A university hospital's training ward wants to try a service robot that carries small supplies and later works with a tray and an arm. The staff need its driving part first: a four-wheel omnidirectional base that moves in any direction without turning its body, because the space between beds is narrow. It must be able to go on changing direction the same way round all day, without stopping to unwind. It runs on dry, polished vinyl, which it must not mark, and is wiped with a damp cloth. No patients are present in these trials.

A teaching workshop with small, plain machines will build and repair the bases, so worn parts must come out with hand tools. The tray and arm are still being drawn. They will be fixed with M5 screws along the base's two sides, at places not yet known. A stop button at the edge must cut the motors' power, which may return only after a separate start action.

| Item | Target or limit |
|---|---|
| Volume | 10 a year |
| Plan size, wheels at any angle | at most 1,050 x 1,050 mm, for a 1,100 mm doorway |
| Height | at most 460 mm, under the later tray |
| Mass, unloaded | at most 15 kg |
| Payload | 5 kg, in a box with a base of 300 x 200 mm |
| Speed on the level | at least 0.25 m/s, also while changing direction |
| Change from forward to sideways | within 1 s |
| Steepest ramp, loaded | 1:12 |
| Free height beside the wheels | at least 12 mm |
| Battery, already in stock | 11.1 V, 8 Ah, 184 x 58 x 26 mm |
| Parts cost | about 1,200 euros each |

The designer's answer:

**What the floor asks of each wheel**

At the limits, base and load weigh 20 kg. A 1:12 ramp then needs 20 x 9.81 / 12 = 16 N of pull. The frame has no springs, so on an uneven floor one wheel may carry half the weight, 98 N. With an assumed grip of 0.8, that wheel can be pushed sideways with 78 N. These two forces size the wheel's supports.

**Steered wheels, with the drive motor standing still**

Mecanum wheels would save four motors. But their rollers meet the floor one after another, which shakes a tray, and they collect hair and dirt. I choose four plain wheels, each steered and driven.

A drive motor beside the wheel would be simpler, but endless steering would then need a slip ring with six ways, for two motor wires and four encoder wires. I keep both motors on the frame and send the drive down through the steering axis, so no wire crosses a swivel.

The steering motor stands beside the drive motor, 81 mm inboard. Stacked on it, its 121 mm would reach 372 + 121 = 493 mm, over the height limit.

Ready-made steered wheels would take most of the 1,200 euros. Plain 12 V gear motors and our own printed modules serve the cost aim.

**A frame for screws whose places are unknown**

Slotted 20 x 20 mm aluminium rail takes an M5 nut anywhere along the sides. Welded steel tube, 20 x 20 x 2, would need drilling for each change. It would also weigh 5.9 kg over the frame's 5.26 m, against about 3 kg for the rails with their brackets and screws, and use up nearly all the room that an estimated 12 kg leaves under the limit.

Two side rails and two long rails, each 830 mm, make the main frame. Two cross rails and a centre rail carry most of the boards. With all 50 N of payload on the middle of one side rail, 672 mm between the modules' nearest bolts, the sag is 50 x 672³ / (48 x 69,000 x 7,100) = 0.65 mm.

The wheels stand in the corners, 690 by 740 mm apart. The box bridges the left side rail and cross rail, with its centre inside the wheels' lines. Loose, it could slide off on to someone's foot, so a 25 mm hook-and-loop strap goes over it and round both rails. A box 190 mm high, which reaches the height limit, takes 255 + 2 x 30 + 2 x 190 + 300 = 995 mm of the strap's 1,200 mm, and the rest closes it. Without a box the strap is wound twice round the rails, as the model shows it.

A module on one side rail alone would pry on it: 78 N x 270 mm = 21 N m, over 10 mm from bolt to rail edge, is 2,100 N. A 185 mm stub rail, 160 mm inboard, brings this down to about 130 N.

**Holding the fork upright**

Two 6808 bearings, 20 mm apart, carry the fork. The side force loads the lower one with 78 x 289.5 / 20 = 1,130 N, against a rating of 3.4 kN. Seats in a printed plate would creep, so both bearings sit in a turned aluminium housing. Its flange lies under the plate, so the robot's weight presses the flange against the plate and does not pull on its screws.

An aluminium spindle passes through both bearings, and a retainer clamps their inner rings. Their spacer and the housing's shoulder are both 13 mm long, held within 0.02 mm at the spacer and at each shoulder face, so that clamping does not use up the bearings' play.

**Turning the fork**

A 28-tooth pinion drives an 80-tooth gear, module 1.5. This gives 1.5 x 80/28 x 0.9 = 3.9 N m at the fork. Scrubbing the tyre takes about 0.8 x 98 N x 5.5 mm = 0.43 N m, and the drive motor's reaction adds up to 0.48. At 214 degrees a second, a quarter turn takes 0.42 s plus starting and stopping.

At the current limit the tooth force is 2.18 N m / 21 mm = 104 N, or about 18 MPa at the tooth's root. Solid PETG yields near 50 MPa, printed PETG somewhat lower; fatigue and wear from turning all day are not shown, and a printed pair has to be run at this force before release. A separate encoder runs on the large gear, so lash inside the motor's gearbox does not falsify the angle. An inductive switch finds zero from a steel dowel.

**From the steering axis to the axle**

The wheel stands right under the steering axis, so a shaft running down to the axle would pass through the tyre. The upright shaft therefore ends at a pair of steel mitre gears 160 mm above the floor. A T5 belt covers the last 120 mm beside the wheel.

Its pulleys, 15 and 30 teeth, halve the speed: 92 rpm on an 80 mm tyre is 0.39 m/s. Steering also turns the wheel through this train, 31 mm for a quarter turn. The controller must cancel that, which leaves 0.31 m/s at full steering speed. A reduction of three would leave only 0.21.

Each wheel has 0.36 x 2 x 0.9 = 0.65 N m, so the four pull 65 N. The belt runs 15.5 mm above the floor; a 36-tooth pulley would bring it to 10.8 mm.

Two PETG legs, 62 x 9 mm, hold the axle. If they share the side force, each sees 39 N x 165 mm / (46 x 9² / 6) = 10 MPa at its screw holes, 165 mm above the axle. That is about a fifth of solid PETG's yield, but the holes' notch effect and the print's fatigue strength still have to be worked out.

**Forty modules a year**

Moulds would not pay at this number. Plates, pods, legs, gears, wheel hubs and trays are printed in PETG. Printing alone does not place bearings well enough, so pod and legs carry extra stock and their seats are milled. Hexagon bores of wheel hub and pulleys are broached to a press fit.

Housing, spindle, spacer and retainer are turned from aluminium. The hexagon shafts are sawn and turned from steel, and the motor seats are laser-cut. Bearings, mitre gears, belts, couplings, motors and fasteners are bought.

**Power, stop and leads**

The drive pack lies in a 190 x 61 mm pocket on the near long rail, under a strap. A small second pack helps to feed the logic. Each corner has its own driver, node and regulator boards. The drivers limit the motors to 1.6 and 3.2 A, so the eight motors draw at most 19.2 A through a 30 A fuse.

The stop button drops a self-holding relay that only the start button picks up again. The same relay feeds a run line, without which the drivers sleep. Both buttons stand on the right side rail, across from the load.

Flat ribbons join controller and corners. Ties hold the motor wires, so that a tug does not reach the terminals.

**Building it and getting a wheel out**

The frame is bolted first. Each module is built on the bench: plate with steering motor and encoder, housing, pod on its spindle, drive shaft and motor, then the wheel unit from below. The module is lowered between the rails and held by four bolts. Boards and buttons follow, then the batteries and the load strap, and last the plugs and ties of the leads.

To change a belt or tyre, one props up the base, opens the pod's door and frees the driven bevel. The cross shaft's end screws and washers, the leg screws and their four flanged bushes come out, and the wheel unit is drawn down. With the belt slackened and one leg unscrewed, the belt comes off, and the axle can be changed together with its wheel.

**Check against the brief**

- Volume: the processes need no moulds for 10 a year.
- Plan size: met, 870 x 868 mm over frame and turning pods, about 954 mm wide over the load strap and the loop of programming leads.
- Height: met, about 412 mm over the motor leads, which leaves 48 mm for the terminal caps and brakes.
- Mass: estimated at 12 kg without brakes, covers and lids, to be weighed with them.
- Payload: carried by calculation, with the sag above and 50 x 672 / 4 / 710 = 12 MPa in the rail, against about 170 MPa for 6063-T6; the strap holds the box on its two rails, to be tested on the road.
- Speed: met by calculation at 11.1 V, 0.39 m/s straight and 0.31 while steering.
- Sideways within 1 s: 0.42 s at full speed; to be tested with starting and stopping.
- Ramp: met by calculation, 65 N against 16 N.
- Free height: met without the belt covers, 15.5 mm under the belt; this leaves 3.5 mm for a cover's wall and gap, to be checked; the wheels' own rims come down to 7 mm.
- Endless change of direction: met, since no wire crosses the steering axis and no stop limits it.
- M5 fixing along both sides: met, apart from the modules' plates and, on the right, the button bracket, lead plugs and cable ties; the load strap on the left slides aside.
- Stock battery: met, 184 x 58 mm in the 190 x 61 mm pocket.
- Floor marks: the tyres are bought as non-marking, but steering on the spot scrubs them; this has to be tried on polished vinyl, and the tyre's compound changed if it leaves marks.
- Damp cloth: missed at the boards, lead plugs and motor terminals, which are open and must stay dry. Boards and plugs need closed lids, and the motor terminals caps; the heat under the lids has to be worked out, and the caps' shape once the brakes are chosen.
- Repair with hand tools: met for the belt; a worn tyre is changed together with its axle, since it is glued to a hub that is pressed on; to be tested for the pressed bearings.
- Stop and separate start: provided, to be tested.
- Cost: not costed, so the parts list must be priced before release; printed pieces and plain gear motors serve it, but four brakes, the covers and the lids add to it.

Weak spots remain. There are no brakes: without power, a 1:12 ramp puts 16/4 x 0.04/2 = 0.08 N m on each drive gearbox, and the base may creep, so it must not be parked there. The stop button can still leave it there, so each drive needs a spring-applied brake that power releases, or a hand lever when a bevel's set screw must be turned to the door; its size has to be worked out, and it adds cost, mass and current. Steering gears, belts and the gaps beside the pods are open and need covers before the first trial, since the staff's fingers can reach them long before patients come near. How the covers close round the turning pods and still let the wheel unit out has to be worked out. Without springs, a wheel may lose its grip on an uneven floor. How far the frame twists under its load has to be compared with the ward's sills and joints; if it twists too little, one pair of wheels needs a pivot or springs.

The model that follows still lacks the brakes, covers, lids and caps. All of them hold up its release: the first two protect people, and the ward will wipe the base from the first day.

design.py (build123d, millimetres) builds the pieces and their assembly, and ends with product, the parts list, where each made piece names the folder of its shop programs. Its other words: bodies: what moves as one, the first standing still; joins: how the copies of a body hold; joints: a tree, each at 0 in the pose drawn; couples: gears, screws, belts and cables; rolls: how it runs on the floor; cables: drawn only; order: each copy with the way it comes from, and how far; show: about six seconds of the product at work; along: threaded on before the wire is fixed; carries: the load of its use; yearly: how many are made in a year; spec: the ratings, loads, sizes and flows of such a product; drives: what moves each axis; tools: tool points with their payload; tolerances: datums, sizes and fits that matter, by piece. Part 1 of 4:

FILE: design.py
"""Swerve base of a hospital service robot: a frame of slotted rail on four printed modules, each with a steering and a drive motor."""
import functools
import math

from build123d import *


UP = (Align.CENTER, Align.CENTER, Align.MIN)
DOWN = (Align.CENTER, Align.CENTER, Align.MAX)
SIDES = (-1, 1)
CLEAR = {3: 3.4, 4: 4.5, 5: 5.5}  # clearance holes
PILOT, PILOT_DEPTH = 2.3, 9  # for 2.9 mm thread-forming screws
INSERT_L, LEG_INSERT_L = 8, 6  # heat-set inserts; each is drawn at its hole's size, without the knurl that melts into the wall
SLIP = 0.2  # play of a printed face that is pushed together
LEAD_IN = 0.5
BAR_CHAMFER = 0.4  # on turned ends, and on the side rails' ends
TAP_DRILL, TAP_ROOM = {3: 2.5, 4: 3.3, 5: 4.2}, 3  # and the drilled depth under a blind thread
PITCH = {3: 0.5, 4: 0.7, 5: 0.8}
SCREW_HEADS = {"ISO4762": {4: (7, 4, 3), 5: (8.5, 5, 4)}, "ISO7380": {3: (5.7, 1.65, 2), 4: (7.6, 2.2, 2.5), 5: (9.5, 2.75, 3)},
               "ISO10642": {3: (6.72, 0, 2), 4: (8.96, 0, 2.5), 5: (11.2, 0, 3)}, "ISO4026": {3: (3, 0, 1.5), 4: (4, 0, 2)},
               "ISO7045": {3: (5.6, 2.4, 2.6)}, "TAPPING": {2.9: (5.5, 2.4, 2.6)}}  # across, high, key
DRILL_POINT = math.tan(math.radians(31))  # of a 118 degree drill
WASHER_T, SET_SCREW_L = 1, 5
PRESS, METAL_PRESS = 0.05, 0.015  # a bearing's seat is bored so much under its size, in plastic and in aluminium (M7)
LEG_STOCK, POD_STOCK = 0.4, 0.15  # legs and pod are printed with so much more on every wall, for the cutters to take off

# Rail: 20 x 20 aluminium profile, slot 6
RAIL, RAIL_CORNER, RAIL_BORE = 20, 1.5, 4.2
SLOT_MOUTH, SLOT_LIP, SLOT_W, SLOT_DEPTH, RAIL_WEB = 6.2, 1.6, 11, 6.1, 1.5
NUT_L, NUT_W, NUT_T, NUT_BEVEL, NUT_NECK = 10, 5.8, 3.1, 1, 1.3  # hammer nut for slot 6
BRACKET_LEG, BRACKET_W, BRACKET_T, BRACKET_WEB, BRACKET_HOLE = 38, 18, 3, 1.5, 22
BRACKET_TAB, BRACKET_TABS = (4, 1.5, 5.8), (9, 33)  # they stand in the slots

# Frame
RAIL_TOP = 270
RAIL_Z = RAIL_TOP - RAIL / 2
SIDE_X, SIDE_L = 425, 830
LONG_Y, CROSS_X = 220, 190
BOLTS_X, BOLTS_Y = 160, 68  # a module's four bolts
STUB_X = SIDE_X - BOLTS_X
LONG_L, CROSS_L, CENTRE_L = 2 * SIDE_X - RAIL, 2 * LONG_Y - RAIL, 2 * CROSS_X - RAIL
STUB_L = SIDE_L / 2 - LONG_Y - RAIL / 2
AXIS_X, AXIS_Y = SIDE_X - BOLTS_X / 2, 370  # the steering axes

# Bearings: bore, outside, width, inner ring's outside, outer ring's inside
B608 = (8, 22, 7, 12.5, 19)
B625 = (5, 16, 5, 8.5, 13.6)
B6808 = (40, 52, 7, 44, 49)
SEAT_608, SEAT_625, SEAT_6808 = B608[1] - PRESS, B625[1] - PRESS, B6808[1] - METAL_PRESS

# Steering gears; in a module, +y points inboard
MODULE, GEAR_TEETH, PINION_TEETH, BACKLASH = 1.5, 80, 28, 0.3  # tooth counts
PRESSURE_ANGLE = 20
CENTRES = MODULE * (GEAR_TEETH + PINION_TEETH) / 2
GEAR_Z, GEAR_T = RAIL_TOP - 14, 11
GEAR_HOLES, GEAR_HOLE_D, GEAR_HOLE_R = 6, 18, 44  # lightening holes
GEAR_WEB, TOOTH_LEAD = 3, 1.5  # under the spindle's flange; the chamfer that leads the teeth into mesh
GEAR_RELIEF_D, GEAR_RELIEF = 86, 2  # room for the bearing housing's flange
DOWEL_D, DOWEL_L, DOWELS = 5, 20, ((51, 0), (-40, 0))  # the outer one is the home switch's target
DOWEL_TOPS = (GEAR_T, GEAR_T - GEAR_RELIEF)  # over the pod's roof
PINION_T, PINION_HUB_D, PINION_HUB_L = 12, 26, 7
PINION_TOP = GEAR_Z + (GEAR_T + PINION_T) / 2
PINION_L, PINION_HEX = PINION_T + PINION_HUB_L, 17  # the motor's pinion sits on a metal hexagon
HUB_SET_SCREW_Z, PINION_KEY_HOLE_D = 11, 3  # the set screw is sunk in the hexagon, and its key comes through a tooth gap
ENCODER_PINION_T, PINION_NUT_WALL, PINION_SCREW_L = 6, 3, 10
M3_NUT_AF, M3_NUT_T = 5.5, 2.4  # ISO 4032

# Module plate and motor cap
PLATE_L, PLATE_W, PLATE_T, PLATE_CORNER = BOLTS_X + RAIL, BOLTS_Y + RAIL, 10, 4
PLATE_TOP = RAIL_TOP + PLATE_T
NOSE_R, TONGUE_R, TONGUE_ROOT, PLATE_BLEND, ENCODER_BLEND = 55, 24, 50, 25, 4
PLATE_SLEEVE_D = 10  # a bonded sleeve takes the squeeze of each of the plate's bolts
WEB_T = 4  # of the plate under motor and encoder
FACE_Z = RAIL_TOP + WEB_T
ENCODER_TURN, HOME_TURN = 34, -25  # from the steering motor, about the steering axis
CAP_R, CAP_TOP_R, CAP_H, CAP_FOOT, CAP_ROOF, CAP_EAR_D, CAP_EARS = 41, 31, 21, 3, 4, 12, 3
CAP_ROOM_D, KEY_HOLE_D, CAP_BOSS_D, CAP_BOSS_H = 54, 5, 6.4, 7
CAP_TOP = PLATE_TOP + CAP_H
MOTOR_SEAT_D, MOTOR_SEAT_T, MOTOR_SEAT_EAR_D, MOTOR_SEAT_EAR = 44, 1, 9, (19, -18)
DRIVE_Z = CAP_TOP + MOTOR_SEAT_T

# Bearing housing: two steering bearings with a shoulder between them, and a flange under the plate
HOUSING_D, HOUSING_FLANGE_D, HOUSING_FLANGE_T, BEARING_SPAN = 58, 84, 4, 20
HOUSING_SCREW_R, HOUSING_SCREW_COUNT = 36, 6
BEARING_Z, HOUSING_H = RAIL_TOP - HOUSING_FLANGE_T, BEARING_SPAN + B6808[2]
BEARING_TOP = BEARING_Z + HOUSING_H

# Spindle and retainer, which clamp the steering bearings' inner rings
FLANGE_D, FLANGE_T, FLANGE_SCREW_R, RECESS_D = 62, 6, 26, 62.05
SPINDLE_Z, SPINDLE_BORE, HUB_SCREW_R, HUB_TAP, HUB_NIP = GEAR_Z + GEAR_WEB, 26, 16.5, 9, 0.3
SPINDLE_SHOULDER, SPINDLE_L = BEARING_Z - SPINDLE_Z, BEARING_TOP - HUB_NIP - SPINDLE_Z
SPINDLE_SPACER_BORE, SPINDLE_SPACER_L = 40.2, BEARING_SPAN - B6808[2]
SPACER_MATCH = 0.02  # plus or minus, on the spacer and on each face of the housing's shoulder, so that the clamped bearings keep their end play
RETAINER_T, RETAINER_BORE, RETAINER_PILOT = 3, 20, (25.9, 2)

# Steering motor: 36 mm planetary gear motor
STEER_D, STEER_GEARS, STEER_CAN, STEER_CAP_D, STEER_CAP_L = 36, 40, 57, 31, 24
STEER_SHAFT, STEER_FLAT, STEER_SHAFT_L, STEER_FLAT_L, STEER_BOSS, STEER_BOSS_H = 8, 7, 20, 15, 22, 2.5  # the stock motor's 8 x 20 D shaft
FACE_PCD, FACE_TAP_DEPTH = 28, 7  # motor and encoder alike
# Steering encoder
ENCODER_D, ENCODER_L, ENCODER_GLAND_Z, ENCODER_GLAND_L = 38, 34, 24, 5
ENCODER_SHAFT, ENCODER_FLAT, ENCODER_SHAFT_L, ENCODER_FLAT_L, ENCODER_BOSS, ENCODER_BOSS_H = 6, 5.5, 20, 10, 20, 5
# Home switch: inductive, M8 x 1
HOME_D, HOME_THREAD_L, HOME_L, HOME_GAP, HOME_NUT_AF, HOME_NUT_T = 8, 26, 34, 1, 13, 4
HOME_INSERT_D, HOME_HOLE = 10, 8.4
HOME_Z = GEAR_Z + GEAR_T + HOME_GAP
# Drive motor: 37 mm spur gear motor
DRIVE_D, DRIVE_GEARS, DRIVE_CAN_D, DRIVE_CAN, DRIVE_CAP_D, DRIVE_CAP_L, DRIVE_OFFSET = 37, 20, 35, 36, 33, 14, 7
DRIVE_SHAFT, DRIVE_FLAT, DRIVE_SHAFT_L, DRIVE_FLAT_L = 6, 5.5, 21, 12
DRIVE_BOSS, DRIVE_BOSS_H, DRIVE_PCD, DRIVE_TAP_DEPTH = 12, 6, 31, 5
SOCKET = (13, 5, 4)  # encoder socket on a motor's cap
TAB_SPAN, TAB_H = 7, 4  # motor terminals
TIE_BAND, MOTOR_TIE_DROP, MOTOR_WIRE = (3.6, 1), 8, 1.7  # a cable tie round each motor takes the pull off its terminals

# Pod, door and legs
POD_R, POD_FLAT, POD_H, POD_WALL, POD_ROOF = 64, 47, 146, 2, 4
POD_SHOULDER, POD_CHIN, POD_CHIN_H = 8, 6, 10
POD_BOSS_D, POD_BOSS_H, POD_TUBE_D, POD_SHOULDER_D, RIB_T, RIB_REACH = 50, 10, 28, 18, 2.4, 48
GUIDE_T, GUIDE_LIP, POST_W, DOWEL_BOSS_D, DOWEL_BOSS_H, SCREW_BOSS_D = 2, 4, 7, 10, 13, 14
KEY_RIB_X = -9  # the edge of the rib that bars the drive pulley when a wheel unit is offered the wrong way round
DOOR_X, DOOR_DROP, DOOR_FLANGE, DOOR_SCREWS_Z = 42, 9, 3, (-23, -124)
DOOR_SCREW_BORE = 6.2
WHEEL_D, TYRE_W, TYRE_EDGE, RIM_D, RIM_FLANGE = 80, 22, 4, 62, 2
WHEEL_HOLES, WHEEL_HOLE_D, WHEEL_HOLE_R, WHEEL_BOSS_D = 6, 13, 19, 24
AXLE_Z, CROSS_Z, TIE_Z, LEG_SCREW_Z, LEG_TOP = WHEEL_D / 2, 160, 87, 205, 217
LEG_W, LEG_T, LEG_Y, LEG_TOE_R, LEG_KNEE = 62, 9, 34, 18, 18
LEG_OUT = LEG_Y + LEG_T
LEG_PLAY, LEG_GAP = SLIP + POD_STOCK, 0.3  # round a leg in its channel, whose walls keep their stock, and over it
LEG_ROOM = LEG_OUT + LEG_PLAY
LEG_SCREW_X, SHAFT_WINDOW = 23, 17
BUSH_FLANGE_D, BUSH_FLANGE_T = 15, 2  # a flanged bush round each leg screw
BUSH_D, BUSH_PLAY, BUSH_BORE, BUSH_L, BUSH_UNDERCUT = 8, 0.03, 5.3, 6, 1
BUSH_SEAT = BUSH_L - (POD_FLAT - LEG_OUT - SLIP)  # its depth in the leg: it seats when its flange has drawn the pod's flat on to the leg
LEG_WINDOW, LEG_WINDOW_Z = (24, 24), 130
DOOR_SCREW_Y = LEG_OUT - POST_W / 2
TIE_D, TIE_TAP = 10, 12

# Wheel drive
HEX_AF, HEX_L = 10, 2 * (LEG_OUT - B608[2])
HEX_BORE, HEX_CHAMFER_D = 9.92, 9.8  # pulleys and wheel hub are broached to a press fit; the hexagon's corners lead in from this diameter
JOURNAL_L, END_TAP, RELIEF_DEPTH, RELIEF_W = B608[2] - 0.3, 11, 0.2, 1
RELIEF_D = B608[0] - 2 * RELIEF_DEPTH
BEVEL_TEETH, BEVEL_FACE, BEVEL_BACK, BEVEL_FRONT, BEVEL_HUB_D, BEVEL_LASH = 20, 7, 28, 11, 22, 0.15  # from the cones' apex
BEVEL_SCREW_Z, SHIM_D, SHIM_T = 24, 12, 1  # the shim sets the driving bevel's height
BEVEL_PLAY = 0.15  # of the driven bevel's hexagon bore, ordered as 10 C11, on the drawn bar (h11); its set screw takes it up
BEVEL_ROOM = 0.5  # the driven bevel slides so far each way, and is locked in mesh through the door
LOWER_BEARING_Z = CROSS_Z + BEVEL_BACK + SHIM_T
OLDHAM_D, OLDHAM_HUB_L, OLDHAM_DISC_T, OLDHAM_TONGUE = 17, 8, 8, (4, 3)  # the coupling takes 1 mm of offset
OLDHAM_FLOOR, OLDHAM_GAP = 1, 0.5  # each shaft stops on the floor of its hub's bore; the gap lies over the disc
UPPER_HUB_Z = DRIVE_Z - DRIVE_SHAFT_L - OLDHAM_FLOOR
DISC_Z = UPPER_HUB_Z - OLDHAM_GAP - OLDHAM_DISC_T
COLLAR_L = DISC_Z - OLDHAM_HUB_L - GEAR_Z
SLEEVE_BORE, SLEEVE_LEAD, SLEEVE_GUIDE, SLEEVE_PLAY = 8.2, 0.7, 13.5, 0.1  # pod and gear keep sleeve and collar within the reach of their lead-ins
SLEEVE_L = GEAR_Z - LOWER_BEARING_Z - 2 * B608[2] - SLEEVE_PLAY  # between the inner rings
SHAFT_D, SHAFT_FLAT, SHAFT_Z = B608[0], 7, CROSS_Z + BEVEL_FRONT
SHAFT_L = DISC_Z - OLDHAM_FLOOR - SHAFT_Z
SHAFT_FLATS = ((9, 17), (92, 100))  # from its lower end
BELT_PITCH, BELT_W, BELT_BACK, BELT_LAND, BELT_TOOTH = 5, 10, 0.58, 0.42, ((0.9, 1.2), (1.3, 0))  # T5
BELT_CENTRES, BELT_TEETH = CROSS_Z - AXLE_Z, 71
DRIVE_PULLEY_TEETH, PULLEY_TEETH = 15, 30  # the belt halves the motor's speed, to 0.39 m/s at the tyre
PULLEY_UNDER, PULLEY_GROOVE = 0.43, (1.9, 3.4, 1.9)  # T5: tips under the pitch line; the groove's floor, mouth and depth
PULLEY_Y, PULLEY_FLANGE_D, PULLEY_FLANGE_T, PULLEY_FACE = 18, 27, 1.2, 11.2
PULLEY_HOLES, PULLEY_HOLE_D, PULLEY_HOLE_R, PULLEY_HUB_D = 6, 7, 15, 18  # of the large pulley
BELT_Y = PULLEY_Y + PULLEY_FLANGE_T + PULLEY_FACE / 2
IDLER_X, IDLER_Z, IDLER_TRAVEL = 21.5, 100, 2  # so far each way in the leg's slot, which takes up 0.7 mm of belt
IDLER_D, IDLER_W, HOLLOW_DOWEL = 24, 11, (5.5, 8, 6)  # the hollow dowel stands its bearing off the leg: bore, outside, length
IDLER_BEARING_Y = LEG_Y - WASHER_T - HOLLOW_DOWEL[2] - B625[2]
IDLER_LIP = IDLER_BEARING_Y - BELT_Y + IDLER_W / 2
LOCK_NUT = (8, 4.7, 7.5, 6.2)  # ISO 7040 M5: across flats, height of the hexagon, collar, height
SPACER_D, END_PLAY = 14.4, 0.1
STACK_END = HEX_L / 2 - END_PLAY
WHEEL_Y = -TYRE_W / 2 - RIM_FLANGE

# Boards: outline, screw holes and the places of their sockets, from each board's middle
BOARD_T, BOARD_HOLE, BOARD_CORNER = 1.6, 3.2, 2
DRIVER = (60, 56)
DRIVER_HOLES = [(sx * 25.5, sy * 23.5) for sx in SIDES for sy in SIDES]
DRIVER_SOCKETS = {"supply": (-12, 21), "node": (12, 22), "wheel": (-12, -21), "steering": (12, -21)}
DRIVER_PITCHES = {"supply": 3.96, "node": 1.5, "wheel": 2.5, "steering": 5}  # JST VH, ZH, XA and NV: no lead fits another's socket
REGULATOR = (28, 56)
REGULATOR_HOLES = [(-9, -23.5), (9, 23.5)]
REGULATOR_SOCKETS = {"node": (4, -23)}
NODE = (104, 28)
NODE_HOLES = [(-47, 0), (47, 0)]
NODE_SOCKETS = {"ribbon": (-37, 0), "driver": (-27, -4.8), "regulator": (-27, 8.6), "wheel": (32, -6.5), "steering": (32, 6.5), "fork": (39, -6.5), "home": (39, 6.5)}
NODE_X, NODE_SPACER_D, NODE_SPACER_L = 264, 8, 6
CONTROLLER, CONTROLLER_AT, CONTROLLER_Z = (190, 210), (5, 48), 297
BAR_X, BAR_POSTS = 58, (-97, 32, 97)
CONTROLLER_HOLES = [(sx * BAR_X, y) for sx in SIDES for y in BAR_POSTS]
CONTROLLER_SOCKETS = {"battery": (42, -95), "logic pack": (84, -50), "stop": (20, 98), "start": (34, 98), "regulator": (72, 44), "programming": (87, 30),
                      "power 0": (-48, -96), "power 1": (-15, -96), "power 2": (-37, -96), "power 3": (-26, -96),
                      "ribbon 0": (-74, -84), "ribbon 1": (66, -38), "ribbon 2": (-40, 46), "ribbon 3": (-30, 84)}
RIBBON_TURNS = (180, 0, 180, 90)  # the left headers are turned like their nodes, so that a flat ribbon joins pin 1 to pin 1
PIGGYBACK_AT = (52, 76)  # the controller's own regulator, lying across
PIGGYBACK_HOLES = [(PIGGYBACK_AT[0] - v, PIGGYBACK_AT[1] + u) for u, v in REGULATOR_HOLES]
LOGIC, LOGIC_AT, STRIP, STRIP_ROWS = (132, 44), (18, -2), (51, 2.5, 11), 35.56  # on two 20-way socket strips, 2.54 pitch
LOGIC_CHIPS, LOGIC_SHIELD_X, LOGIC_SHIELD = ((-36, (17, 17, 2)), (-8, (14, 9, 1.2)), (-58, (14, 15, 7))), 36, (42, 20, 7)
USB_SOCKET, USB_PLUG, USB_SHELL = (6, 8, 3), (16, 28, 8), (12, 12, 4.5)  # USB micro-B and type A
USB_PLUGS_Y, USB_TIE_AT = (-156, 60), -8  # the two programming leads' plugs, tied to the right rail
STOP_THREAD_L, STOP_NUT_T, STOP_STEM, STOP_STROKE = 10, 4, 12, 3
STOP_D, STOP_COLLAR, STOP_HEAD, STOP_RISE, STOP_DEEP, STOP_TAB = 16, (20, 5), (30, 14), 27, 28, 6
START_D, START_HEAD, START_KEY, START_THREAD_L, START_DEEP, START_TABS = 12, (14, 1.5), (9, 2.5, 0.3), 12, 18, (5, 5)
START_STROKE, START_NUT = 1.5, (14, 3)
# Stop and start button face up on the right side rail, at the robot's edge and across from the load
STOP_BRACKET_Y, STOP_BRACKET_W, STOP_BRACKET_T, STOP_BRACKET_RIM, STOP_SCREWS_X, STOP_RIB = -85, 68, 5, 13, 22, (3, 14)
BUTTONS_Y, STOP_X, START_X = -28, -14, 18  # on the bracket, inboard of the rail's slot
LEAD_ROOM, LEAD_TIES_Y, LEAD_TIES_X = (10, 4), (0, 150), (345, 130)  # ties hold their leads under the right side rail and the far long rail
BAR_T, BAR_CHORD, BAR_DEPTH, BAR_POST_W = 12, 7, 16, 8
TRAY_T, TRAY_BOSS_D, TRAY_BOSS_H, TRAY_RIM = 3, 7, 7, 9
TRAY_BOARD_Z = TRAY_T + TRAY_BOSS_H
# Trays: the driver's middle is the origin; then the regulator's middle, and the holes for the rail
TRAYS = {"Long tray": ((27, 62), ((27, -10), (27, 62))), "Wide tray": ((-50, 0), ((-52, -14), (-52, 14), (-8, -14), (-8, 14)))}
DRIVER_Y = 172

# Batteries
CRADLE_AT, CRADLE_TURN = (-10, -LONG_Y), 18
PACK, PACK_EDGE = (184, 58, 26), 3
LOGIC_PACK, LOGIC_PACK_AT = (104, 22, 14), (-27, 0)
PAD = (90, 16, 2)  # hook-and-loop pad between the packs
CRADLE_T, CRADLE_WALL, CRADLE_RIM, CRADLE_SCREW = 5, 2.4, 8, 45
PACK_ROOM = (3, 1.5)  # at each end and side, for the packs' scatter and swelling
CRADLE_POCKET = (PACK[0] + 2 * PACK_ROOM[0], PACK[1] + 2 * PACK_ROOM[1])
CRADLE = (CRADLE_POCKET[0] + 2 * CRADLE_WALL, CRADLE_POCKET[1] + 2 * CRADLE_WALL)
MAT = (120, 48, 1)  # rubber mat between the pack and the screws' heads
PACK_Z = CRADLE_T + MAT[2]
CRADLE_WINDOW, CRADLE_WINDOWS = (26, 42), ((-72, 0), (-16, 0), (16, 0), (72, 0))
STRAP_AT, STRAP_W, STRAP_T = 14, 22, 1.5
RAIL_TIE_Y, RAIL_TIE_ROOM = 92, 6  # a tie holds a supply pair to the side of the left cross rail

# The middle of the bay between the left side rail and cross rail, across which a box of 300 x 200 stands
LOAD_AT = (-(SIDE_X + CROSS_X) / 2, 30, RAIL_TOP)
LOAD_STRAP_W, LOAD_STRAP_TURNS = 25, 2  # its turns round the rails when there is no box


def polar(radius, angle):
    return radius * math.cos(math.radians(angle)), radius * math.sin(math.radians(angle))


STEER_AT = polar(CENTRES, 90)
ENCODER_AT = polar(CENTRES, 90 + ENCODER_TURN)
HOME_AT = polar(DOWELS[0][0], 90 + HOME_TURN)
PLATE_BOLTS = [(sx * BOLTS_X / 2, sy * BOLTS_Y / 2) for sx in SIDES for sy in SIDES]
CAP_SCREWS = [polar(CAP_R, -90 + 360 / CAP_EARS * k) for k in range(CAP_EARS)]
MOTOR_SEAT_SCREWS = [(s * MOTOR_SEAT_EAR[0], MOTOR_SEAT_EAR[1]) for s in SIDES]
HOUSING_SCREWS = [polar(HOUSING_SCREW_R, 360 / HOUSING_SCREW_COUNT * k) for k in range(HOUSING_SCREW_COUNT)]
FLANGE_SCREWS = [polar(FLANGE_SCREW_R, 45 + 90 * k) for k in range(4)]
HUB_SCREWS = [polar(HUB_SCREW_R, 45 + 90 * k) for k in range(4)]
STEER_SCREWS = [polar(FACE_PCD / 2, 45 + 90 * k) for k in range(4)]
ENCODER_SCREWS = [polar(FACE_PCD / 2, 90 + 120 * k) for k in range(3)]
DRIVE_HOLES = [(x, y + DRIVE_OFFSET) for x, y in (polar(DRIVE_PCD / 2, 60 * k) for k in range(6))]  # the stock 37 mm face: six M3, with the shaft midway between two
DRIVE_SCREWS = DRIVE_HOLES[:4]  # the four furthest from the shaft
CRADLE_SCREWS = [polar(s * CRADLE_SCREW, -CRADLE_TURN) for s in SIDES]


# ---------------------------------------------------------------- shared shapes

def turned(*outline):
    """A solid of revolution about Z from its half section, as (radius, height) corners."""
    with BuildPart() as body:
        with BuildSketch(Plane.XZ):
            with BuildLine():
                Polyline(*outline, close=True)
            make_face()
        revolve(axis=Axis.Z)
    return body.part


def mouth(d, z, way, size=LEAD_IN):
    """The lead-in of a bore that opens upward (way 1) or downward (way -1) at z."""
    return turned((0, z), (d / 2 + size, z), (d / 2, z - way * size), (0, z - way * size))


def countersink(d):
    """Room for an ISO 10642 head whose face lies on z = 0."""
    return turned((0, 0), (1.12 * d, 0), (d / 2, -0.62 * d), (0, -0.62 * d))


def hexagon_bore(length, across=HEX_AF + SLIP):
    """With a lead-in at each end."""
    flat, corner = across / 2, across / math.sqrt(3)
    lead_in = turned((0, 0), (corner + SLIP, 0), (flat - SLIP, corner - flat + 2 * SLIP), (flat - SLIP, length - corner + flat - 2 * SLIP), (corner + SLIP, length), (0, length))
    with BuildPart() as bore:
        with BuildSketch():
            RegularPolygon(flat, 6, major_radius=False)
        extrude(amount=length)
        add(lead_in)
    return bore.part


def tooth_lead(teeth, z):
    """What a chamfer takes off the tips of a spur gear's teeth, which end at z."""
    tip = MODULE * (teeth + 2) / 2
    return turned((tip - TOOTH_LEAD, z), (tip + TOOTH_LEAD, z), (tip + TOOTH_LEAD, z - 2 * TOOTH_LEAD))


def half_tooth(teeth, radius, thinning):
    """Half the angle that an involute tooth takes up at that radius, in degrees."""
    pitch_r = MODULE * teeth / 2
    base_r = pitch_r * math.cos(math.radians(PRESSURE_ANGLE))
    involute = lambda r: math.tan(a := math.acos(min(base_r / r, 1))) - a
    return math.degrees((math.pi * MODULE / 2 - thinning) / (2 * pitch_r) + involute(pitch_r) - involute(radius))


def spur_outline(teeth, first=0):
    """A spur gear's face, with a tooth on the angle first."""
    pitch_r, step = MODULE * teeth / 2, 360 / teeth
    flank = [(r, half_tooth(teeth, r, BACKLASH / 2)) for r in (pitch_r - 1.25 * MODULE, pitch_r, pitch_r + MODULE)]
    (root_r, root_a), (tip_r, tip_a) = flank[0], flank[-1]
    with BuildSketch(mode=Mode.PRIVATE) as face:
        with BuildLine():
            for k in range(teeth):
                middle = first + k * step
                ThreePointArc(*(polar(r, middle - a) for r, a in flank))
                Line(polar(tip_r, middle - tip_a), polar(tip_r, middle + tip_a))
                ThreePointArc(*(polar(r, middle + a) for r, a in reversed(flank)))
                Line(polar(root_r, middle + root_a), polar(root_r, middle + step - root_a))
        make_face()
    return face.sketch


# ---------------------------------------------------------------- frame

@functools.cache
def rail_section():
    half, web = RAIL / 2, RAIL_WEB / math.sqrt(2)
    lip, floor = half - SLOT_LIP, half - SLOT_DEPTH
    flank = [(SLOT_MOUTH / 2, half), (SLOT_MOUTH / 2, lip), (SLOT_W / 2, lip), (SLOT_W / 2, SLOT_W / 2 + web), (floor - web, floor)]
    with BuildSketch(mode=Mode.PRIVATE) as section:
        RectangleRounded(RAIL, RAIL, RAIL_CORNER)
        with PolarLocations(0, 4):
            Polygon(*[(-x, y) for x, y in flank], *reversed(flank), align=None, mode=Mode.SUBTRACT)
        Circle(RAIL_BORE / 2, mode=Mode.SUBTRACT)
    return section.sketch


def rail(length):
    section = rail_section()
    with BuildPart() as bar:
        with BuildSketch(Plane.YZ):
            add(section)
        extrude(amount=length / 2, both=True)
    return bar.part


def make_side_rail():
    """Its ends lie open to the hand, so their outer edges are broken."""
    sawn = rail(SIDE_L)
    with BuildPart() as bar:
        Box(SIDE_L, RAIL, RAIL)
        fillet(bar.edges().filter_by(Axis.X), RAIL_CORNER)
        chamfer(bar.faces().filter_by(Axis.X).edges(), BAR_CHAMFER)
        add(sawn, mode=Mode.INTERSECT)
    return bar.part


def make_long_rail():
    return rail(LONG_L)


def make_cross_rail():
    return rail(CROSS_L)


def make_centre_rail():
    return rail(CENTRE_L)


def make_stub_rail():
    return rail(STUB_L)


def make_corner_bracket():
    with BuildPart() as bracket:
        with BuildSketch():
            Polygon((0, 0), (BRACKET_LEG, 0), (BRACKET_LEG, BRACKET_T), (BRACKET_T, BRACKET_LEG), (0, BRACKET_LEG), align=None)
        extrude(amount=BRACKET_W / 2, both=True)
        with Locations((BRACKET_T, BRACKET_T)):
            Box(BRACKET_LEG, BRACKET_LEG, BRACKET_W - 2 * BRACKET_WEB, align=(Align.MIN, Align.MIN, Align.CENTER), mode=Mode.SUBTRACT)
        with BuildSketch(Plane.YZ, Plane.XZ.offset(-BRACKET_T)):
            with Locations((BRACKET_HOLE, 0)):
                Circle(CLEAR[5] / 2)
        extrude(amount=BRACKET_T, mode=Mode.SUBTRACT)
        with Locations(*[Location(at, turn) for s in BRACKET_TABS for at, turn in (((s, -BRACKET_TAB[1] / 2, 0), 0), ((-BRACKET_TAB[1] / 2, s, 0), 90))]):
            Box(*BRACKET_TAB)
    return bracket.part


def make_hammer_nut(thread):
    with BuildPart() as nut:
        with BuildSketch(Plane.YZ):
            with Locations((0, -NUT_T / 2)):
                Rectangle(NUT_L, NUT_T)
            chamfer(vertices().group_by(Axis.Y)[0], NUT_BEVEL)
        extrude(amount=NUT_W / 2, both=True)
        Box(NUT_W, NUT_W, NUT_NECK, align=UP)
        Hole(thread / 2)
    return nut.part


# ---------------------------------------------------------------- module: the fixed half

def make_module_plate():
    insert_seat = turned((0, 0), (HOME_INSERT_D / 2, 0), (HOME_INSERT_D / 2, INSERT_L), (HOME_HOLE / 2, INSERT_L + (HOME_INSERT_D - HOME_HOLE) / 2), (HOME_HOLE / 2, PLATE_T), (0, PLATE_T))
    housing_mouth, sleeve_mouth = mouth(HOUSING_D + SLIP, 0, -1), mouth(PLATE_SLEEVE_D + SLIP, PLATE_T, 1)
    with BuildPart() as plate:
        with BuildSketch():
            RectangleRounded(PLATE_L, PLATE_W, PLATE_CORNER)
            Circle(NOSE_R)
            shoulder = polar(TONGUE_R, 40)
            Polygon((-TONGUE_ROOT, PLATE_W / 2), (TONGUE_ROOT, PLATE_W / 2), (shoulder[0], CENTRES + shoulder[1]), (-shoulder[0], CENTRES + shoulder[1]), align=None)
            with Locations(STEER_AT, ENCODER_AT):
                Circle(TONGUE_R)
            beside_encoder, *roots = [v for v in vertices().sort_by(Axis.X) if abs(abs(v.Y) - PLATE_W / 2) < 0.1 and abs(v.X) < BOLTS_X / 2]
            fillet(roots, PLATE_BLEND)
            fillet(vertices().sort_by_distance(beside_encoder)[0], ENCODER_BLEND)
        extrude(amount=PLATE_T)
        Hole((HOUSING_D + SLIP) / 2)  # for the bearing housing
        add(housing_mouth, mode=Mode.SUBTRACT)
        # pockets, pilots and screw holes of motor and encoder
        for (x, y), body, boss, screws in ((STEER_AT, STEER_D, STEER_BOSS, STEER_SCREWS), (ENCODER_AT, ENCODER_D, ENCODER_BOSS, ENCODER_SCREWS)):
            pocket_mouth = mouth(body + 3 * SLIP, 0, 1)
            with Locations((x, y, PLATE_T)):
                CounterBoreHole((boss + SLIP) / 2, (body + 3 * SLIP) / 2, PLATE_T - WEB_T)
                add(pocket_mouth, mode=Mode.SUBTRACT)
                with Locations(*screws):
                    Hole(CLEAR[3] / 2)
        with Locations(*PLATE_BOLTS):
            Hole((PLATE_SLEEVE_D + SLIP) / 2)
            add(sleeve_mouth, mode=Mode.SUBTRACT)
        with Locations(*CAP_SCREWS, *HOUSING_SCREWS):
            Hole((4 + 1) / 2)  # M4 inserts
        with Locations(HOME_AT):  # the M8 x 1 insert goes in from below, so that the switch's nut draws it against the shoulder
            add(insert_seat, mode=Mode.SUBTRACT)
    return plate.part


def make_bearing_housing():
    """Holds two 6808 bearings. The lower one bears the weight against the shoulder, and the flange passes it up into the plate."""
    edge, barrel, flange, seat, lip, width = BAR_CHAMFER, HOUSING_D / 2, HOUSING_FLANGE_D / 2, SEAT_6808 / 2, B6808[4] / 2, B6808[2]
    blank = turned((seat + LEAD_IN, 0), (flange - edge, 0), (flange, edge), (flange, HOUSING_FLANGE_T), (barrel, HOUSING_FLANGE_T), (barrel, HOUSING_H - edge), (barrel - edge, HOUSING_H),
                   (seat + LEAD_IN, HOUSING_H), (seat, HOUSING_H - LEAD_IN), (seat, BEARING_SPAN), (lip, BEARING_SPAN), (lip, width), (seat, width), (seat, LEAD_IN))
    sink = countersink(4)
    with BuildPart() as housing:
        add(blank)
        with Locations(*[Location((x, y, 0), (180, 0, 0)) for x, y in HOUSING_SCREWS]):
            Hole(CLEAR[4] / 2)
            add(sink, mode=Mode.SUBTRACT)
    return housing.part


def make_motor_seat():
    """Lies on the cap, under the drive motor's face."""
    with BuildPart() as seat:
        with BuildSketch():
            with Locations((0, DRIVE_OFFSET)):
                Circle(MOTOR_SEAT_D / 2)
            for x, y in MOTOR_SEAT_SCREWS:
                SlotCenterPoint((x / 2, (y + DRIVE_OFFSET) / 2), (x, y), MOTOR_SEAT_EAR_D)
            fillet([v for v in vertices() if (Vector(v) - Vector(0, DRIVE_OFFSET)).length < MOTOR_SEAT_D / 2 + 0.1 and v.Y < DRIVE_OFFSET - 1], MOTOR_SEAT_EAR_D / 3)
            Circle((DRIVE_BOSS + SLIP) / 2, mode=Mode.SUBTRACT)
            with Locations(*DRIVE_SCREWS, *MOTOR_SEAT_SCREWS):
                Circle(CLEAR[3] / 2, mode=Mode.SUBTRACT)
        extrude(amount=MOTOR_SEAT_T)
    return seat.part


def make_motor_cap():
    """Sits on the plate and its inserts, centred on the bearing housing. It carries the drive motor only."""
    step, ceiling, pilot = BEARING_TOP + LEAD_IN - PLATE_TOP, CAP_H - CAP_ROOF, (HOUSING_D + SLIP) / 2
    room = turned((0, 0), (pilot + LEAD_IN, 0), (pilot, LEAD_IN), (pilot, step), (CAP_ROOM_D / 2, ceiling), (0, ceiling))
    sink = countersink(3)
    with BuildPart() as cap:
        add(turned((0, 0), (CAP_R, 0), (CAP_R, CAP_FOOT), (CAP_TOP_R, CAP_H), (0, CAP_H)))
        with BuildSketch():
            with PolarLocations((CAP_R + CAP_TOP_R - CAP_EAR_D / 2) / 2, CAP_EARS, -90):
                SlotCenterToCenter(CAP_R - CAP_TOP_R + CAP_EAR_D / 2, CAP_EAR_D)
        extrude(amount=CAP_H)
        add(room, mode=Mode.SUBTRACT)
        Hole((DRIVE_BOSS + SLIP) / 2)
        with Locations(*CAP_SCREWS):
            Hole(CLEAR[4] / 2)
        with Locations(*[(x, y, CAP_H) for x, y in MOTOR_SEAT_SCREWS]):
            Cylinder(CAP_BOSS_D / 2, CAP_BOSS_H, align=DOWN)
            Cylinder(PILOT / 2, CAP_BOSS_H, align=DOWN, mode=Mode.SUBTRACT)
        with Locations(*DRIVE_SCREWS):  # face of the 37 mm gear motor
            Hole(CLEAR[3] / 2)
            with Locations(Location((0, 0, ceiling), (180, 0, 0))):
                add(sink, mode=Mode.SUBTRACT)
        with BuildSketch(Plane.YZ):  # way for the key to the coupling's set screw
            with Locations((0, UPPER_HUB_Z + OLDHAM_HUB_L / 2 - PLATE_TOP)):
                Circle(KEY_HOLE_D / 2)
        extrude(amount=CAP_R, mode=Mode.SUBTRACT)
    return cap.part


def pinion(teeth_t, way_d, way_z):
    """Teeth on z = 0, the hub above, with the way for a set screw or its key."""
    outline, lead_in = spur_outline(PINION_TEETH, 180 / PINION_TEETH), tooth_lead(PINION_TEETH, teeth_t)
    with BuildPart() as gear:
        with BuildSketch():
            add(outline)
        extrude(amount=teeth_t)
        add(lead_in, mode=Mode.SUBTRACT)
        Cylinder(PINION_HUB_D / 2, teeth_t + PINION_HUB_L, align=UP)
        with BuildSketch(Plane.YZ):
            with Locations((0, way_z)):
                Circle(way_d / 2)
        extrude(amount=PINION_HUB_D, mode=Mode.SUBTRACT)
    return gear.part


def make_motor_pinion():
    blank, lead_in = pinion(PINION_T, PINION_KEY_HOLE_D, HUB_SET_SCREW_Z), mouth((PINION_HEX + SLIP) / math.cos(math.radians(30)), PINION_L, 1)
    with BuildPart() as gear:
        add(blank)
        with BuildSketch():
            RegularPolygon((PINION_HEX + SLIP) / 2, 6, major_radius=False, rotation=90)
        extrude(amount=PINION_L, mode=Mode.SUBTRACT)
        add(lead_in, mode=Mode.SUBTRACT)
    return gear.part


def make_pinion_hub():
    """Its set screw, on +y, bears on the flat of the motor's shaft."""
    with BuildPart() as hub:
        with BuildSketch():
            RegularPolygon(PINION_HEX / 2, 6, major_radius=False)
            Circle(STEER_SHAFT / 2, mode=Mode.SUBTRACT)
        extrude(amount=PINION_L)
        chamfer(hub.edges().filter_by(GeomType.CIRCLE), BAR_CHAMFER)
        with BuildSketch(Plane.XZ):
            with Locations((0, HUB_SET_SCREW_Z)):
                Circle(4 / 2)  # tapped M4
        extrude(amount=-PINION_HEX, mode=Mode.SUBTRACT)
    return hub.part


def make_encoder_pinion():
    """A set screw in a captive nut bears on the shaft's flat."""
    blank, lead_in = pinion(ENCODER_PINION_T, CLEAR[3], ENCODER_PINION_T + PINION_HUB_L / 2), mouth(ENCODER_SHAFT + SLIP, 0, -1)
    with BuildPart() as gear:
        add(blank)
        Hole((ENCODER_SHAFT + SLIP) / 2)
        add(lead_in, mode=Mode.SUBTRACT)
        with Locations((ENCODER_FLAT - ENCODER_SHAFT / 2 + PINION_NUT_WALL - SLIP, 0, ENCODER_PINION_T)):
            Box(M3_NUT_T + SLIP, M3_NUT_AF + SLIP, PINION_HUB_L, align=(Align.MIN, Align.CENTER, Align.MIN), mode=Mode.SUBTRACT)
    return gear.part


# ---------------------------------------------------------------- module: the fork

def make_steering_gear():
    outline, lead_in = spur_outline(GEAR_TEETH), tooth_lead(GEAR_TEETH, GEAR_T)
    mouths = [mouth(RECESS_D, GEAR_T - GEAR_RELIEF, 1), mouth(SLEEVE_GUIDE, GEAR_WEB, 1, 2 * LEAD_IN), mouth(SLEEVE_GUIDE, 0, -1)]
    dowel_mouth = mouth(DOWEL_D + SLIP, 0, -1)
    with BuildPart() as gear:
        with BuildSketch():
            add(outline)
            with PolarLocations(GEAR_HOLE_R, GEAR_HOLES, 180 / GEAR_HOLES):
                Circle(GEAR_HOLE_D / 2, mode=Mode.SUBTRACT)
        extrude(amount=GEAR_T)
        add(lead_in, mode=Mode.SUBTRACT)
        with Locations((0, 0, GEAR_T)):  # recess for the spindle's flange, and guide for the shaft's collar
            CounterBoreHole(SLEEVE_GUIDE / 2, RECESS_D / 2, GEAR_T - GEAR_WEB)
            Cylinder(GEAR_RELIEF_D / 2, GEAR_RELIEF, align=DOWN, mode=Mode.SUBTRACT)
        add(mouths, mode=Mode.SUBTRACT)
        with Locations(*FLANGE_SCREWS):
            Hole(CLEAR[4] / 2)
        with Locations(*DOWELS):
            Hole((DOWEL_D + SLIP) / 2)
            add(dowel_mouth, mode=Mode.SUBTRACT)
    return gear.part


def make_spindle():
    """The fork hangs on its flange, and both steering bearings sit on its neck."""
    edge, bore, flange, shoulder, seat = BAR_CHAMFER, SPINDLE_BORE / 2, FLANGE_D / 2, B6808[3] / 2, B6808[0] / 2
    blank = turned((bore, 0), (flange - edge, 0), (flange, edge), (flange, FLANGE_T), (shoulder, FLANGE_T), (shoulder, SPINDLE_SHOULDER), (seat - RELIEF_DEPTH, SPINDLE_SHOULDER),
                   (seat - RELIEF_DEPTH, SPINDLE_SHOULDER + RELIEF_W), (seat, SPINDLE_SHOULDER + RELIEF_W), (seat, SPINDLE_L - edge), (seat - edge, SPINDLE_L), (bore, SPINDLE_L))
    thread_hole = tapped_hole(3, HUB_TAP)
    with BuildPart() as spindle:
        add(blank)
        with Locations(*FLANGE_SCREWS):
            Hole(4 / 2)  # tapped M4
        with Locations(*[(x, y, SPINDLE_L) for x, y in HUB_SCREWS]):
            add(thread_hole, mode=Mode.SUBTRACT)
    return spindle.part


def make_spindle_spacer():
    """Between the inner rings, as long as the housing's shoulder between the outer ones."""
    return sleeve(SPINDLE_SPACER_L, B6808[3], SPINDLE_SPACER_BORE)


def make_retainer():
    """Bears on the upper inner ring; its pilot enters the spindle."""
    edge, bore, rim, pilot, depth = BAR_CHAMFER, RETAINER_BORE / 2, B6808[3] / 2, RETAINER_PILOT[0] / 2, RETAINER_PILOT[1]
    blank = turned((bore, -depth), (pilot - edge, -depth), (pilot, edge - depth), (pilot, 0), (rim, 0), (rim, RETAINER_T), (bore, RETAINER_T))
    sink = countersink(3)
    with BuildPart() as ring:
        add(blank)
        with Locations(*[(x, y, RETAINER_T) for x, y in HUB_SCREWS]):
            Hole(CLEAR[3] / 2)
            add(sink, mode=Mode.SUBTRACT)
    return ring.part


def pod_body(wall=0):
    """The pod's outside, with its top on z = 0; with a wall, the room inside it."""
    r, top = POD_R - wall, -POD_ROOF if wall else 0
    shoulder = POD_SHOULDER + wall / 2
    barrel = turned((0, -POD_H), (r - POD_CHIN, -POD_H), (r, POD_CHIN_H - POD_H), (r, -shoulder), (r - shoulder - top, top), (0, top))
    with BuildPart(mode=Mode.PRIVATE) as body:
        add(barrel)
        Box(2 * POD_R, 2 * (LEG_ROOM if wall else POD_FLAT), POD_H, align=DOWN, mode=Mode.INTERSECT)
    return body.part


def make_pod():
    outside, room = pod_body(), pod_body(POD_WALL)
    foot, stop, dowel_mouth = LOWER_BEARING_Z - GEAR_Z, LEG_TOP + LEG_GAP - GEAR_Z, mouth(DOWEL_D + SLIP, 0, 1)
    seat_r, shoulder_r, guide_r, width = SEAT_608 / 2, POD_SHOULDER_D / 2, SLEEVE_GUIDE / 2, B608[2]
    edge, lip_y, bush_mouth = LEG_W / 2 + LEG_PLAY, LEG_Y - LEG_PLAY, mouth(BUSH_D, 0, 1)
    seats = turned((0, 0), (seat_r + LEAD_IN, 0), (seat_r, -LEAD_IN), (seat_r, -width), (guide_r, guide_r - seat_r - width), (guide_r, foot + width + shoulder_r - guide_r),
                   (shoulder_r, foot + width), (seat_r, foot + width), (seat_r, foot + LEAD_IN), (seat_r + LEAD_IN, foot), (0, foot))
    with BuildPart() as pod:
        add(outside)
        add(room, mode=Mode.SUBTRACT)
        with Locations((DOOR_X, 0, -DOOR_DROP)):
            Box(POD_R, 2 * POD_R, POD_H, align=(Align.MIN, Align.CENTER, Align.MAX), mode=Mode.SUBTRACT)
        # channels that the legs slide into, and posts for the door
        with BuildSketch(Plane.XY.offset(-POD_ROOF)):
            Polygon((edge, LEG_ROOM), (edge, lip_y), (edge - GUIDE_LIP, lip_y), (edge - GUIDE_LIP, lip_y - GUIDE_T), (edge + GUIDE_T, lip_y - GUIDE_T), (edge + GUIDE_T, LEG_ROOM), align=None)
            mirror(about=Plane.YZ)
            with Locations((edge, LEG_ROOM)):
                Rectangle(DOOR_X - edge, POST_W, align=(Align.MIN, Align.MAX))
            mirror(about=Plane.XZ)
            with Locations((-edge - GUIDE_T, GUIDE_T - lip_y)):
                Rectangle(edge + GUIDE_T + KEY_RIB_X, GUIDE_T, align=(Align.MIN, Align.MIN))
        extrude(amount=POD_H - POD_ROOF, dir=(0, 0, -1))
        with Locations((DOOR_X, 0)):  # solid brow over the door
            Box(POD_R, 2 * POD_R, DOOR_DROP, align=(Align.MIN, Align.CENTER, Align.MAX))
        add(outside, mode=Mode.INTERSECT)
        # bearing tube with its ribs; the cross rib stops the legs just above their place
        Cylinder(POD_BOSS_D / 2, POD_BOSS_H, align=DOWN)
        Cylinder(POD_TUBE_D / 2, -foot, align=DOWN)
        Box(RIB_T, 2 * LEG_ROOM, -stop, align=DOWN)
        with BuildSketch(Plane.XZ):
            Polygon((-RIB_REACH, -POD_ROOF), (-seat_r, foot + width), (seat_r, foot + width), (RIB_REACH, -POD_ROOF), align=None)
        extrude(amount=RIB_T / 2, both=True)
        for at, top in zip(DOWELS, DOWEL_TOPS):
            with Locations(at):
                Cylinder(DOWEL_BOSS_D / 2, DOWEL_BOSS_H, align=DOWN)
                Cylinder((DOWEL_D + SLIP) / 2, DOWEL_L - top, align=DOWN, mode=Mode.SUBTRACT)
                add(dowel_mouth, mode=Mode.SUBTRACT)
        add(seats, mode=Mode.SUBTRACT)  # two 608 bearings, and the guide of the sleeve between them
        with Locations(*FLANGE_SCREWS):
            Cylinder(SCREW_BOSS_D / 2, POD_BOSS_H, align=DOWN)
            Cylinder(CLEAR[4] / 2, POD_BOSS_H, align=DOWN, mode=Mode.SUBTRACT)
        with BuildSketch(Plane.XZ.offset(LEG_OUT), Plane.XZ.offset(-POD_FLAT)):
            with Locations((0, CROSS_Z - GEAR_Z)):
                Circle(SHAFT_WINDOW / 2)
            with Locations(*[(s * LEG_SCREW_X, LEG_SCREW_Z - GEAR_Z) for s in SIDES]):
                Circle(BUSH_D / 2)  # reamed for the leg bushes, which put the cross shaft under the upright one
        extrude(amount=POD_FLAT - LEG_OUT, mode=Mode.SUBTRACT)
        with Locations(*[Plane((sx * LEG_SCREW_X, sy * POD_FLAT, LEG_SCREW_Z - GEAR_Z), z_dir=(0, sy, 0)) for sx in SIDES for sy in SIDES]):
            add(bush_mouth, mode=Mode.SUBTRACT)
        with BuildSketch(Plane.YZ.offset(DOOR_X)):
            with Locations(*[(s * DOOR_SCREW_Y, z) for s in SIDES for z in DOOR_SCREWS_Z]):
                Circle(PILOT / 2)
        extrude(amount=-PILOT_DEPTH, mode=Mode.SUBTRACT)
    return pod.part


def make_door():
    outside, room = pod_body(), pod_body(POD_WALL)
    screws = [(s * DOOR_SCREW_Y, z) for s in SIDES for z in DOOR_SCREWS_Z]
    with BuildPart() as door:
        add(room)
        Box(2 * POD_R, 2 * (LEG_OUT - POST_W - 2), POD_H, align=DOWN, mode=Mode.INTERSECT)
        hollow = door.part
        add(outside, mode=Mode.REPLACE)
        add(hollow, mode=Mode.SUBTRACT)
        with Locations((DOOR_X, 0, -DOOR_DROP - SLIP)):
            Box(POD_R, 2 * POD_R, POD_H, align=(Align.MIN, Align.CENTER, Align.MAX), mode=Mode.INTERSECT)
        with Locations(Plane.YZ.offset(POD_R)):
            with Locations(*screws):
                CounterBoreHole(CLEAR[3] / 2, DOOR_SCREW_BORE / 2, POD_R - DOOR_X - DOOR_FLANGE)
    return door.part

def make_leg():
    """Origin on the axle, the inner face on z = 0."""
    top, toe, seat_mouth = LEG_TOP - AXLE_Z, polar(LEG_TOE_R, -25), mouth(SEAT_608, 0, 1)
    with BuildPart() as leg:
        with BuildSketch():
            Polygon((-LEG_W / 2, top), (-LEG_W / 2, LEG_KNEE), (-toe[0], toe[1]), toe, (LEG_W / 2, LEG_KNEE), (LEG_W / 2, top), align=None)
            chamfer(vertices().group_by(Axis.Y)[-1], 2)
            fillet([v for v in vertices() if abs(v.Y - LEG_KNEE) < 0.1], LEG_TOE_R)
            Circle(LEG_TOE_R)
            with Locations((0, LEG_WINDOW_Z - AXLE_Z)):
                RectangleRounded(*LEG_WINDOW, 6, mode=Mode.SUBTRACT)
            with Locations((IDLER_X, IDLER_Z - AXLE_Z)):
                SlotCenterToCenter(2 * IDLER_TRAVEL, CLEAR[5], mode=Mode.SUBTRACT)
        extrude(amount=LEG_T)
        with Locations((0, 0, LEG_T), (0, BELT_CENTRES, LEG_T)):  # seats of 608 bearings
            CounterBoreHole(SHAFT_WINDOW / 2, SEAT_608 / 2, B608[2])
            add(seat_mouth, mode=Mode.SUBTRACT)
        with Locations((0, TIE_Z - AXLE_Z)):
            Hole(CLEAR[5] / 2)
        with Locations(*[(s * LEG_SCREW_X, LEG_SCREW_Z - AXLE_Z, LEG_T) for s in SIDES]):
            CounterBoreHole((5 + 1) / 2, BUSH_D / 2, BUSH_SEAT)  # an M5 insert under each bush
    return leg.part


def make_leg_bush():
    """Pins a leg to the pod. Its flange bears on z = 0; to take the wheel unit out, it is lifted by the bevel under the flange's rim."""
    edge, bore, shank, rim = BAR_CHAMFER, BUSH_BORE / 2, (BUSH_D - BUSH_PLAY) / 2, BUSH_FLANGE_D / 2
    return turned((bore, -BUSH_L), (shank - edge, -BUSH_L), (shank, edge - BUSH_L), (shank, 0), (rim - BUSH_UNDERCUT, 0), (rim, BUSH_UNDERCUT), (rim, BUSH_FLANGE_T - edge),
                  (rim - edge, BUSH_FLANGE_T), (bore + edge, BUSH_FLANGE_T), (bore, BUSH_FLANGE_T - edge))


def make_leg_tie():
    with BuildPart() as tie:
        Cylinder(TIE_D / 2, 2 * LEG_Y)
        chamfer(tie.edges().filter_by(GeomType.CIRCLE), BAR_CHAMFER)
        with Locations(Location((0, 0, LEG_Y)), Location((0, 0, -LEG_Y), (180, 0, 0))):
            add(tapped_hole(5, TIE_TAP), mode=Mode.SUBTRACT)
    return tie.part


def tapped_hole(d, depth):
    """A blind thread down from z = 0, with the drilled room under it."""
    core, floor = TAP_DRILL[d] / 2, depth + TAP_ROOM
    return turned((0, 0), (d / 2 + BAR_CHAMFER / 2, 0), (d / 2, -BAR_CHAMFER / 2), (d / 2, -depth), (core, -depth), (core, -floor), (0, -floor - core * DRILL_POINT))


# ---------------------------------------------------------------- module: the wheel drive, all of it

def oldham_hub(bore, turn):
    """It stands on z = 0; its tongue hangs below, at that angle from the set screw."""
    width, height = OLDHAM_TONGUE
    with BuildPart() as hub:
        with BuildSketch():
            Circle(OLDHAM_D / 2)
            Rectangle(2 * OLDHAM_D, width, rotation=turn, mode=Mode.INTERSECT)
        extrude(amount=-height)
        chamfer(hub.edges().group_by(Axis.Z)[0].filter_by(GeomType.LINE), LEAD_IN)
        Cylinder(OLDHAM_D / 2, OLDHAM_HUB_L, align=UP)
        with Locations((0, 0, OLDHAM_HUB_L)):
            Cylinder(bore / 2, OLDHAM_HUB_L - OLDHAM_FLOOR, align=DOWN, mode=Mode.SUBTRACT)
        with BuildSketch(Plane.YZ):
            with Locations((0, OLDHAM_HUB_L / 2)):
                Circle(4 / 2)  # tapped M4
        extrude(amount=OLDHAM_D, mode=Mode.SUBTRACT)
    return hub.part


def make_upper_coupling_hub():
    return oldham_hub(DRIVE_SHAFT, 0)


def make_lower_coupling_hub():
    return oldham_hub(SHAFT_D, 90)


def make_coupling_disc():
    width, height = OLDHAM_TONGUE
    with BuildPart() as disc:
        Cylinder(OLDHAM_D / 2, OLDHAM_DISC_T, align=UP)
        Box(width, OLDHAM_D + 1, height, align=UP, mode=Mode.SUBTRACT)
        with Locations((0, 0, OLDHAM_DISC_T)):
            Box(OLDHAM_D + 1, width, height, align=DOWN, mode=Mode.SUBTRACT)
    return disc.part


def sleeve(length, outside, bore):
    with BuildPart() as tube:
        Cylinder(outside / 2, length, align=UP)
        chamfer(tube.edges().filter_by(GeomType.CIRCLE), BAR_CHAMFER)
        Hole(bore / 2)
    return tube.part


def shaft_sleeve(length):
    """The upright shaft finds its bore by the lead-in at either end."""
    blank, mouths = sleeve(length, SHIM_D, SLEEVE_BORE), [mouth(SLEEVE_BORE, length, 1, SLEEVE_LEAD), mouth(SLEEVE_BORE, 0, -1, SLEEVE_LEAD)]
    with BuildPart() as tube:
        add(blank)
        add(mouths, mode=Mode.SUBTRACT)
    return tube.part


def make_bearing_sleeve():
    return shaft_sleeve(SLEEVE_L)


def make_shaft_collar():
    """Stands on the upper bearing's inner ring, under the coupling."""
    return shaft_sleeve(COLLAR_L)


def make_upright_shaft():
    with BuildPart() as shaft:
        Cylinder(SHAFT_D / 2, SHAFT_L, align=UP)
        chamfer(shaft.edges().filter_by(GeomType.CIRCLE), BAR_CHAMFER)
        for start, end in SHAFT_FLATS:
            with Locations((SHAFT_FLAT - SHAFT_D / 2, 0, start)):
                Box(SHAFT_D, SHAFT_D, end - start, align=(Align.MIN, Align.CENTER, Align.MIN), mode=Mode.SUBTRACT)
    return shaft.part


def make_hexagon_shaft():
    end, start = HEX_L / 2 + JOURNAL_L, HEX_CHAMFER_D / 2
    lead_in = turned((start, HEX_L / 2), (HEX_AF, HEX_L / 2), (HEX_AF, HEX_L / 2 - HEX_AF + start))
    with BuildPart() as shaft:
        Cylinder(B608[0] / 2, 2 * end)  # journals for 608 bearings
        chamfer(shaft.edges().filter_by(GeomType.CIRCLE), BAR_CHAMFER)
        with BuildSketch(Plane.XY.offset(HEX_L / 2), Plane.XY.offset(-HEX_L / 2 - RELIEF_W)):
            Circle(B608[0] / 2)
            Circle(RELIEF_D / 2, mode=Mode.SUBTRACT)
        extrude(amount=RELIEF_W, mode=Mode.SUBTRACT)
        with BuildSketch():
            RegularPolygon(HEX_AF / 2, 6, major_radius=False)
        extrude(amount=HEX_L / 2, both=True)
        with Locations(Location(), Rot(180, 0, 0)):
            add(lead_in, mode=Mode.SUBTRACT)
        with Locations(Location((0, 0, end)), Location((0, 0, -end), (180, 0, 0))):
            add(tapped_hole(4, END_TAP), mode=Mode.SUBTRACT)
    return shaft.part


def mitre_gear(first):
    """The cones' apex is the origin and the hub points to +z; a gap lies on the angle first."""
    pitch_r = MODULE * BEVEL_TEETH / 2
    cone, virtual = pitch_r * math.sqrt(2), BEVEL_TEETH * math.sqrt(2)
    toe = 1 - BEVEL_FACE / cone
    on_back = lambda height, scale=1: ((pitch_r + height / math.sqrt(2)) * scale, (pitch_r - height / math.sqrt(2)) * scale)
    blank = turned((0, BEVEL_FRONT), (on_back(-2 * MODULE, toe)[0], BEVEL_FRONT), on_back(-1.4 * MODULE, toe), on_back(MODULE, toe), on_back(MODULE),
                   (BEVEL_HUB_D / 2, 2 * pitch_r - BEVEL_HUB_D / 2), (BEVEL_HUB_D / 2, BEVEL_BACK), (0, BEVEL_BACK))
    flank = [polar(cone + h, 180 / virtual - half_tooth(virtual, cone + h, BEVEL_LASH / 2)) for h in (-1.25 * MODULE, 0, 1.2 * MODULE)]
    with BuildPart(mode=Mode.PRIVATE) as gap:
        for scale in (toe - 0.1, 1.1):
            side = [((x - cone) * scale, y * scale) for x, y in flank]
            other = [(x, -y) for x, y in side]
            with BuildSketch(Plane((pitch_r * scale, 0, pitch_r * scale), x_dir=(1, 0, -1), z_dir=(1, 0, 1))):
                with BuildLine():
                    ThreePointArc(*side)
                    Line(side[-1], other[-1])
                    ThreePointArc(*reversed(other))
                    Line(other[0], side[0])
                make_face()
        loft(ruled=True)
    with BuildPart(mode=Mode.PRIVATE) as gear:
        add(blank)
        with PolarLocations(0, BEVEL_TEETH, first):
            add(gap.part, mode=Mode.SUBTRACT)
    return gear.part


def make_driving_bevel():
    toothed = mitre_gear(0)
    with BuildPart() as gear:
        add(toothed)
        Hole(SHAFT_D / 2)
        with BuildSketch(Plane.YZ):
            with Locations((0, BEVEL_SCREW_Z)):
                Circle(4 / 2)  # tapped M4
        extrude(amount=BEVEL_HUB_D, mode=Mode.SUBTRACT)
    return gear.part


def make_driven_bevel():
    """Its set screw, on +y, bears on a flat of the hexagon."""
    toothed, bore = mitre_gear(180 / BEVEL_TEETH), hexagon_bore(BEVEL_BACK - BEVEL_FRONT, HEX_AF + BEVEL_PLAY)
    with BuildPart() as gear:
        add(toothed)
        with Locations((0, 0, BEVEL_FRONT)):
            add(bore, mode=Mode.SUBTRACT)
        with BuildSketch(Plane.XZ):
            with Locations((0, BEVEL_SCREW_Z)):
                Circle(4 / 2)  # tapped M4
        extrude(amount=-BEVEL_HUB_D, mode=Mode.SUBTRACT)
    return gear.part


def pitch_radius(teeth):
    return teeth * BELT_PITCH / (2 * math.pi)


@functools.cache
def belt_wraps():
    """The belt's pitch line, anticlockwise over drive pulley, axle pulley and idler. For each: its middle, its radius (negative on the
    belt's back), the belt's headings as it comes and goes, and the length run before it. Then the whole length."""
    wheels = [(Vector(0, 0), pitch_radius(DRIVE_PULLEY_TEETH)), (Vector(0, BELT_CENTRES), pitch_radius(PULLEY_TEETH)), (Vector(-IDLER_X, CROSS_Z - IDLER_Z), -IDLER_D / 2 - BELT_BACK)]
    spans = [(math.atan2((b - a).Y, (b - a).X) + math.asin((p - q) / (b - a).length), math.sqrt((b - a).length ** 2 - (p - q) ** 2)) for (a, p), (b, q) in zip(wheels, wheels[1:] + wheels[:1])]
    wraps, run = [], 0
    for k, (middle, radius) in enumerate(wheels):
        comes, (goes, span), sense = spans[k - 1][0], spans[k], math.copysign(1, radius)
        sweep = sense * (sense * (goes - comes) % math.tau)
        wraps.append((middle, radius, comes, comes + sweep, run))
        run += radius * sweep + span
    return wraps, run


def belt_point(along, out):
    """So far along the pitch line, and so far toward the belt's back."""
    wraps, length = belt_wraps()
    middle, radius, comes, goes, run = [wrap for wrap in wraps if wrap[-1] <= along % length][-1]
    past = along % length - run
    beyond = max(past - radius * (goes - comes), 0)
    heading = math.degrees(comes + (past - beyond) / radius)
    return middle + Vector(polar(radius + out, heading - 90)) + Vector(polar(beyond, heading))
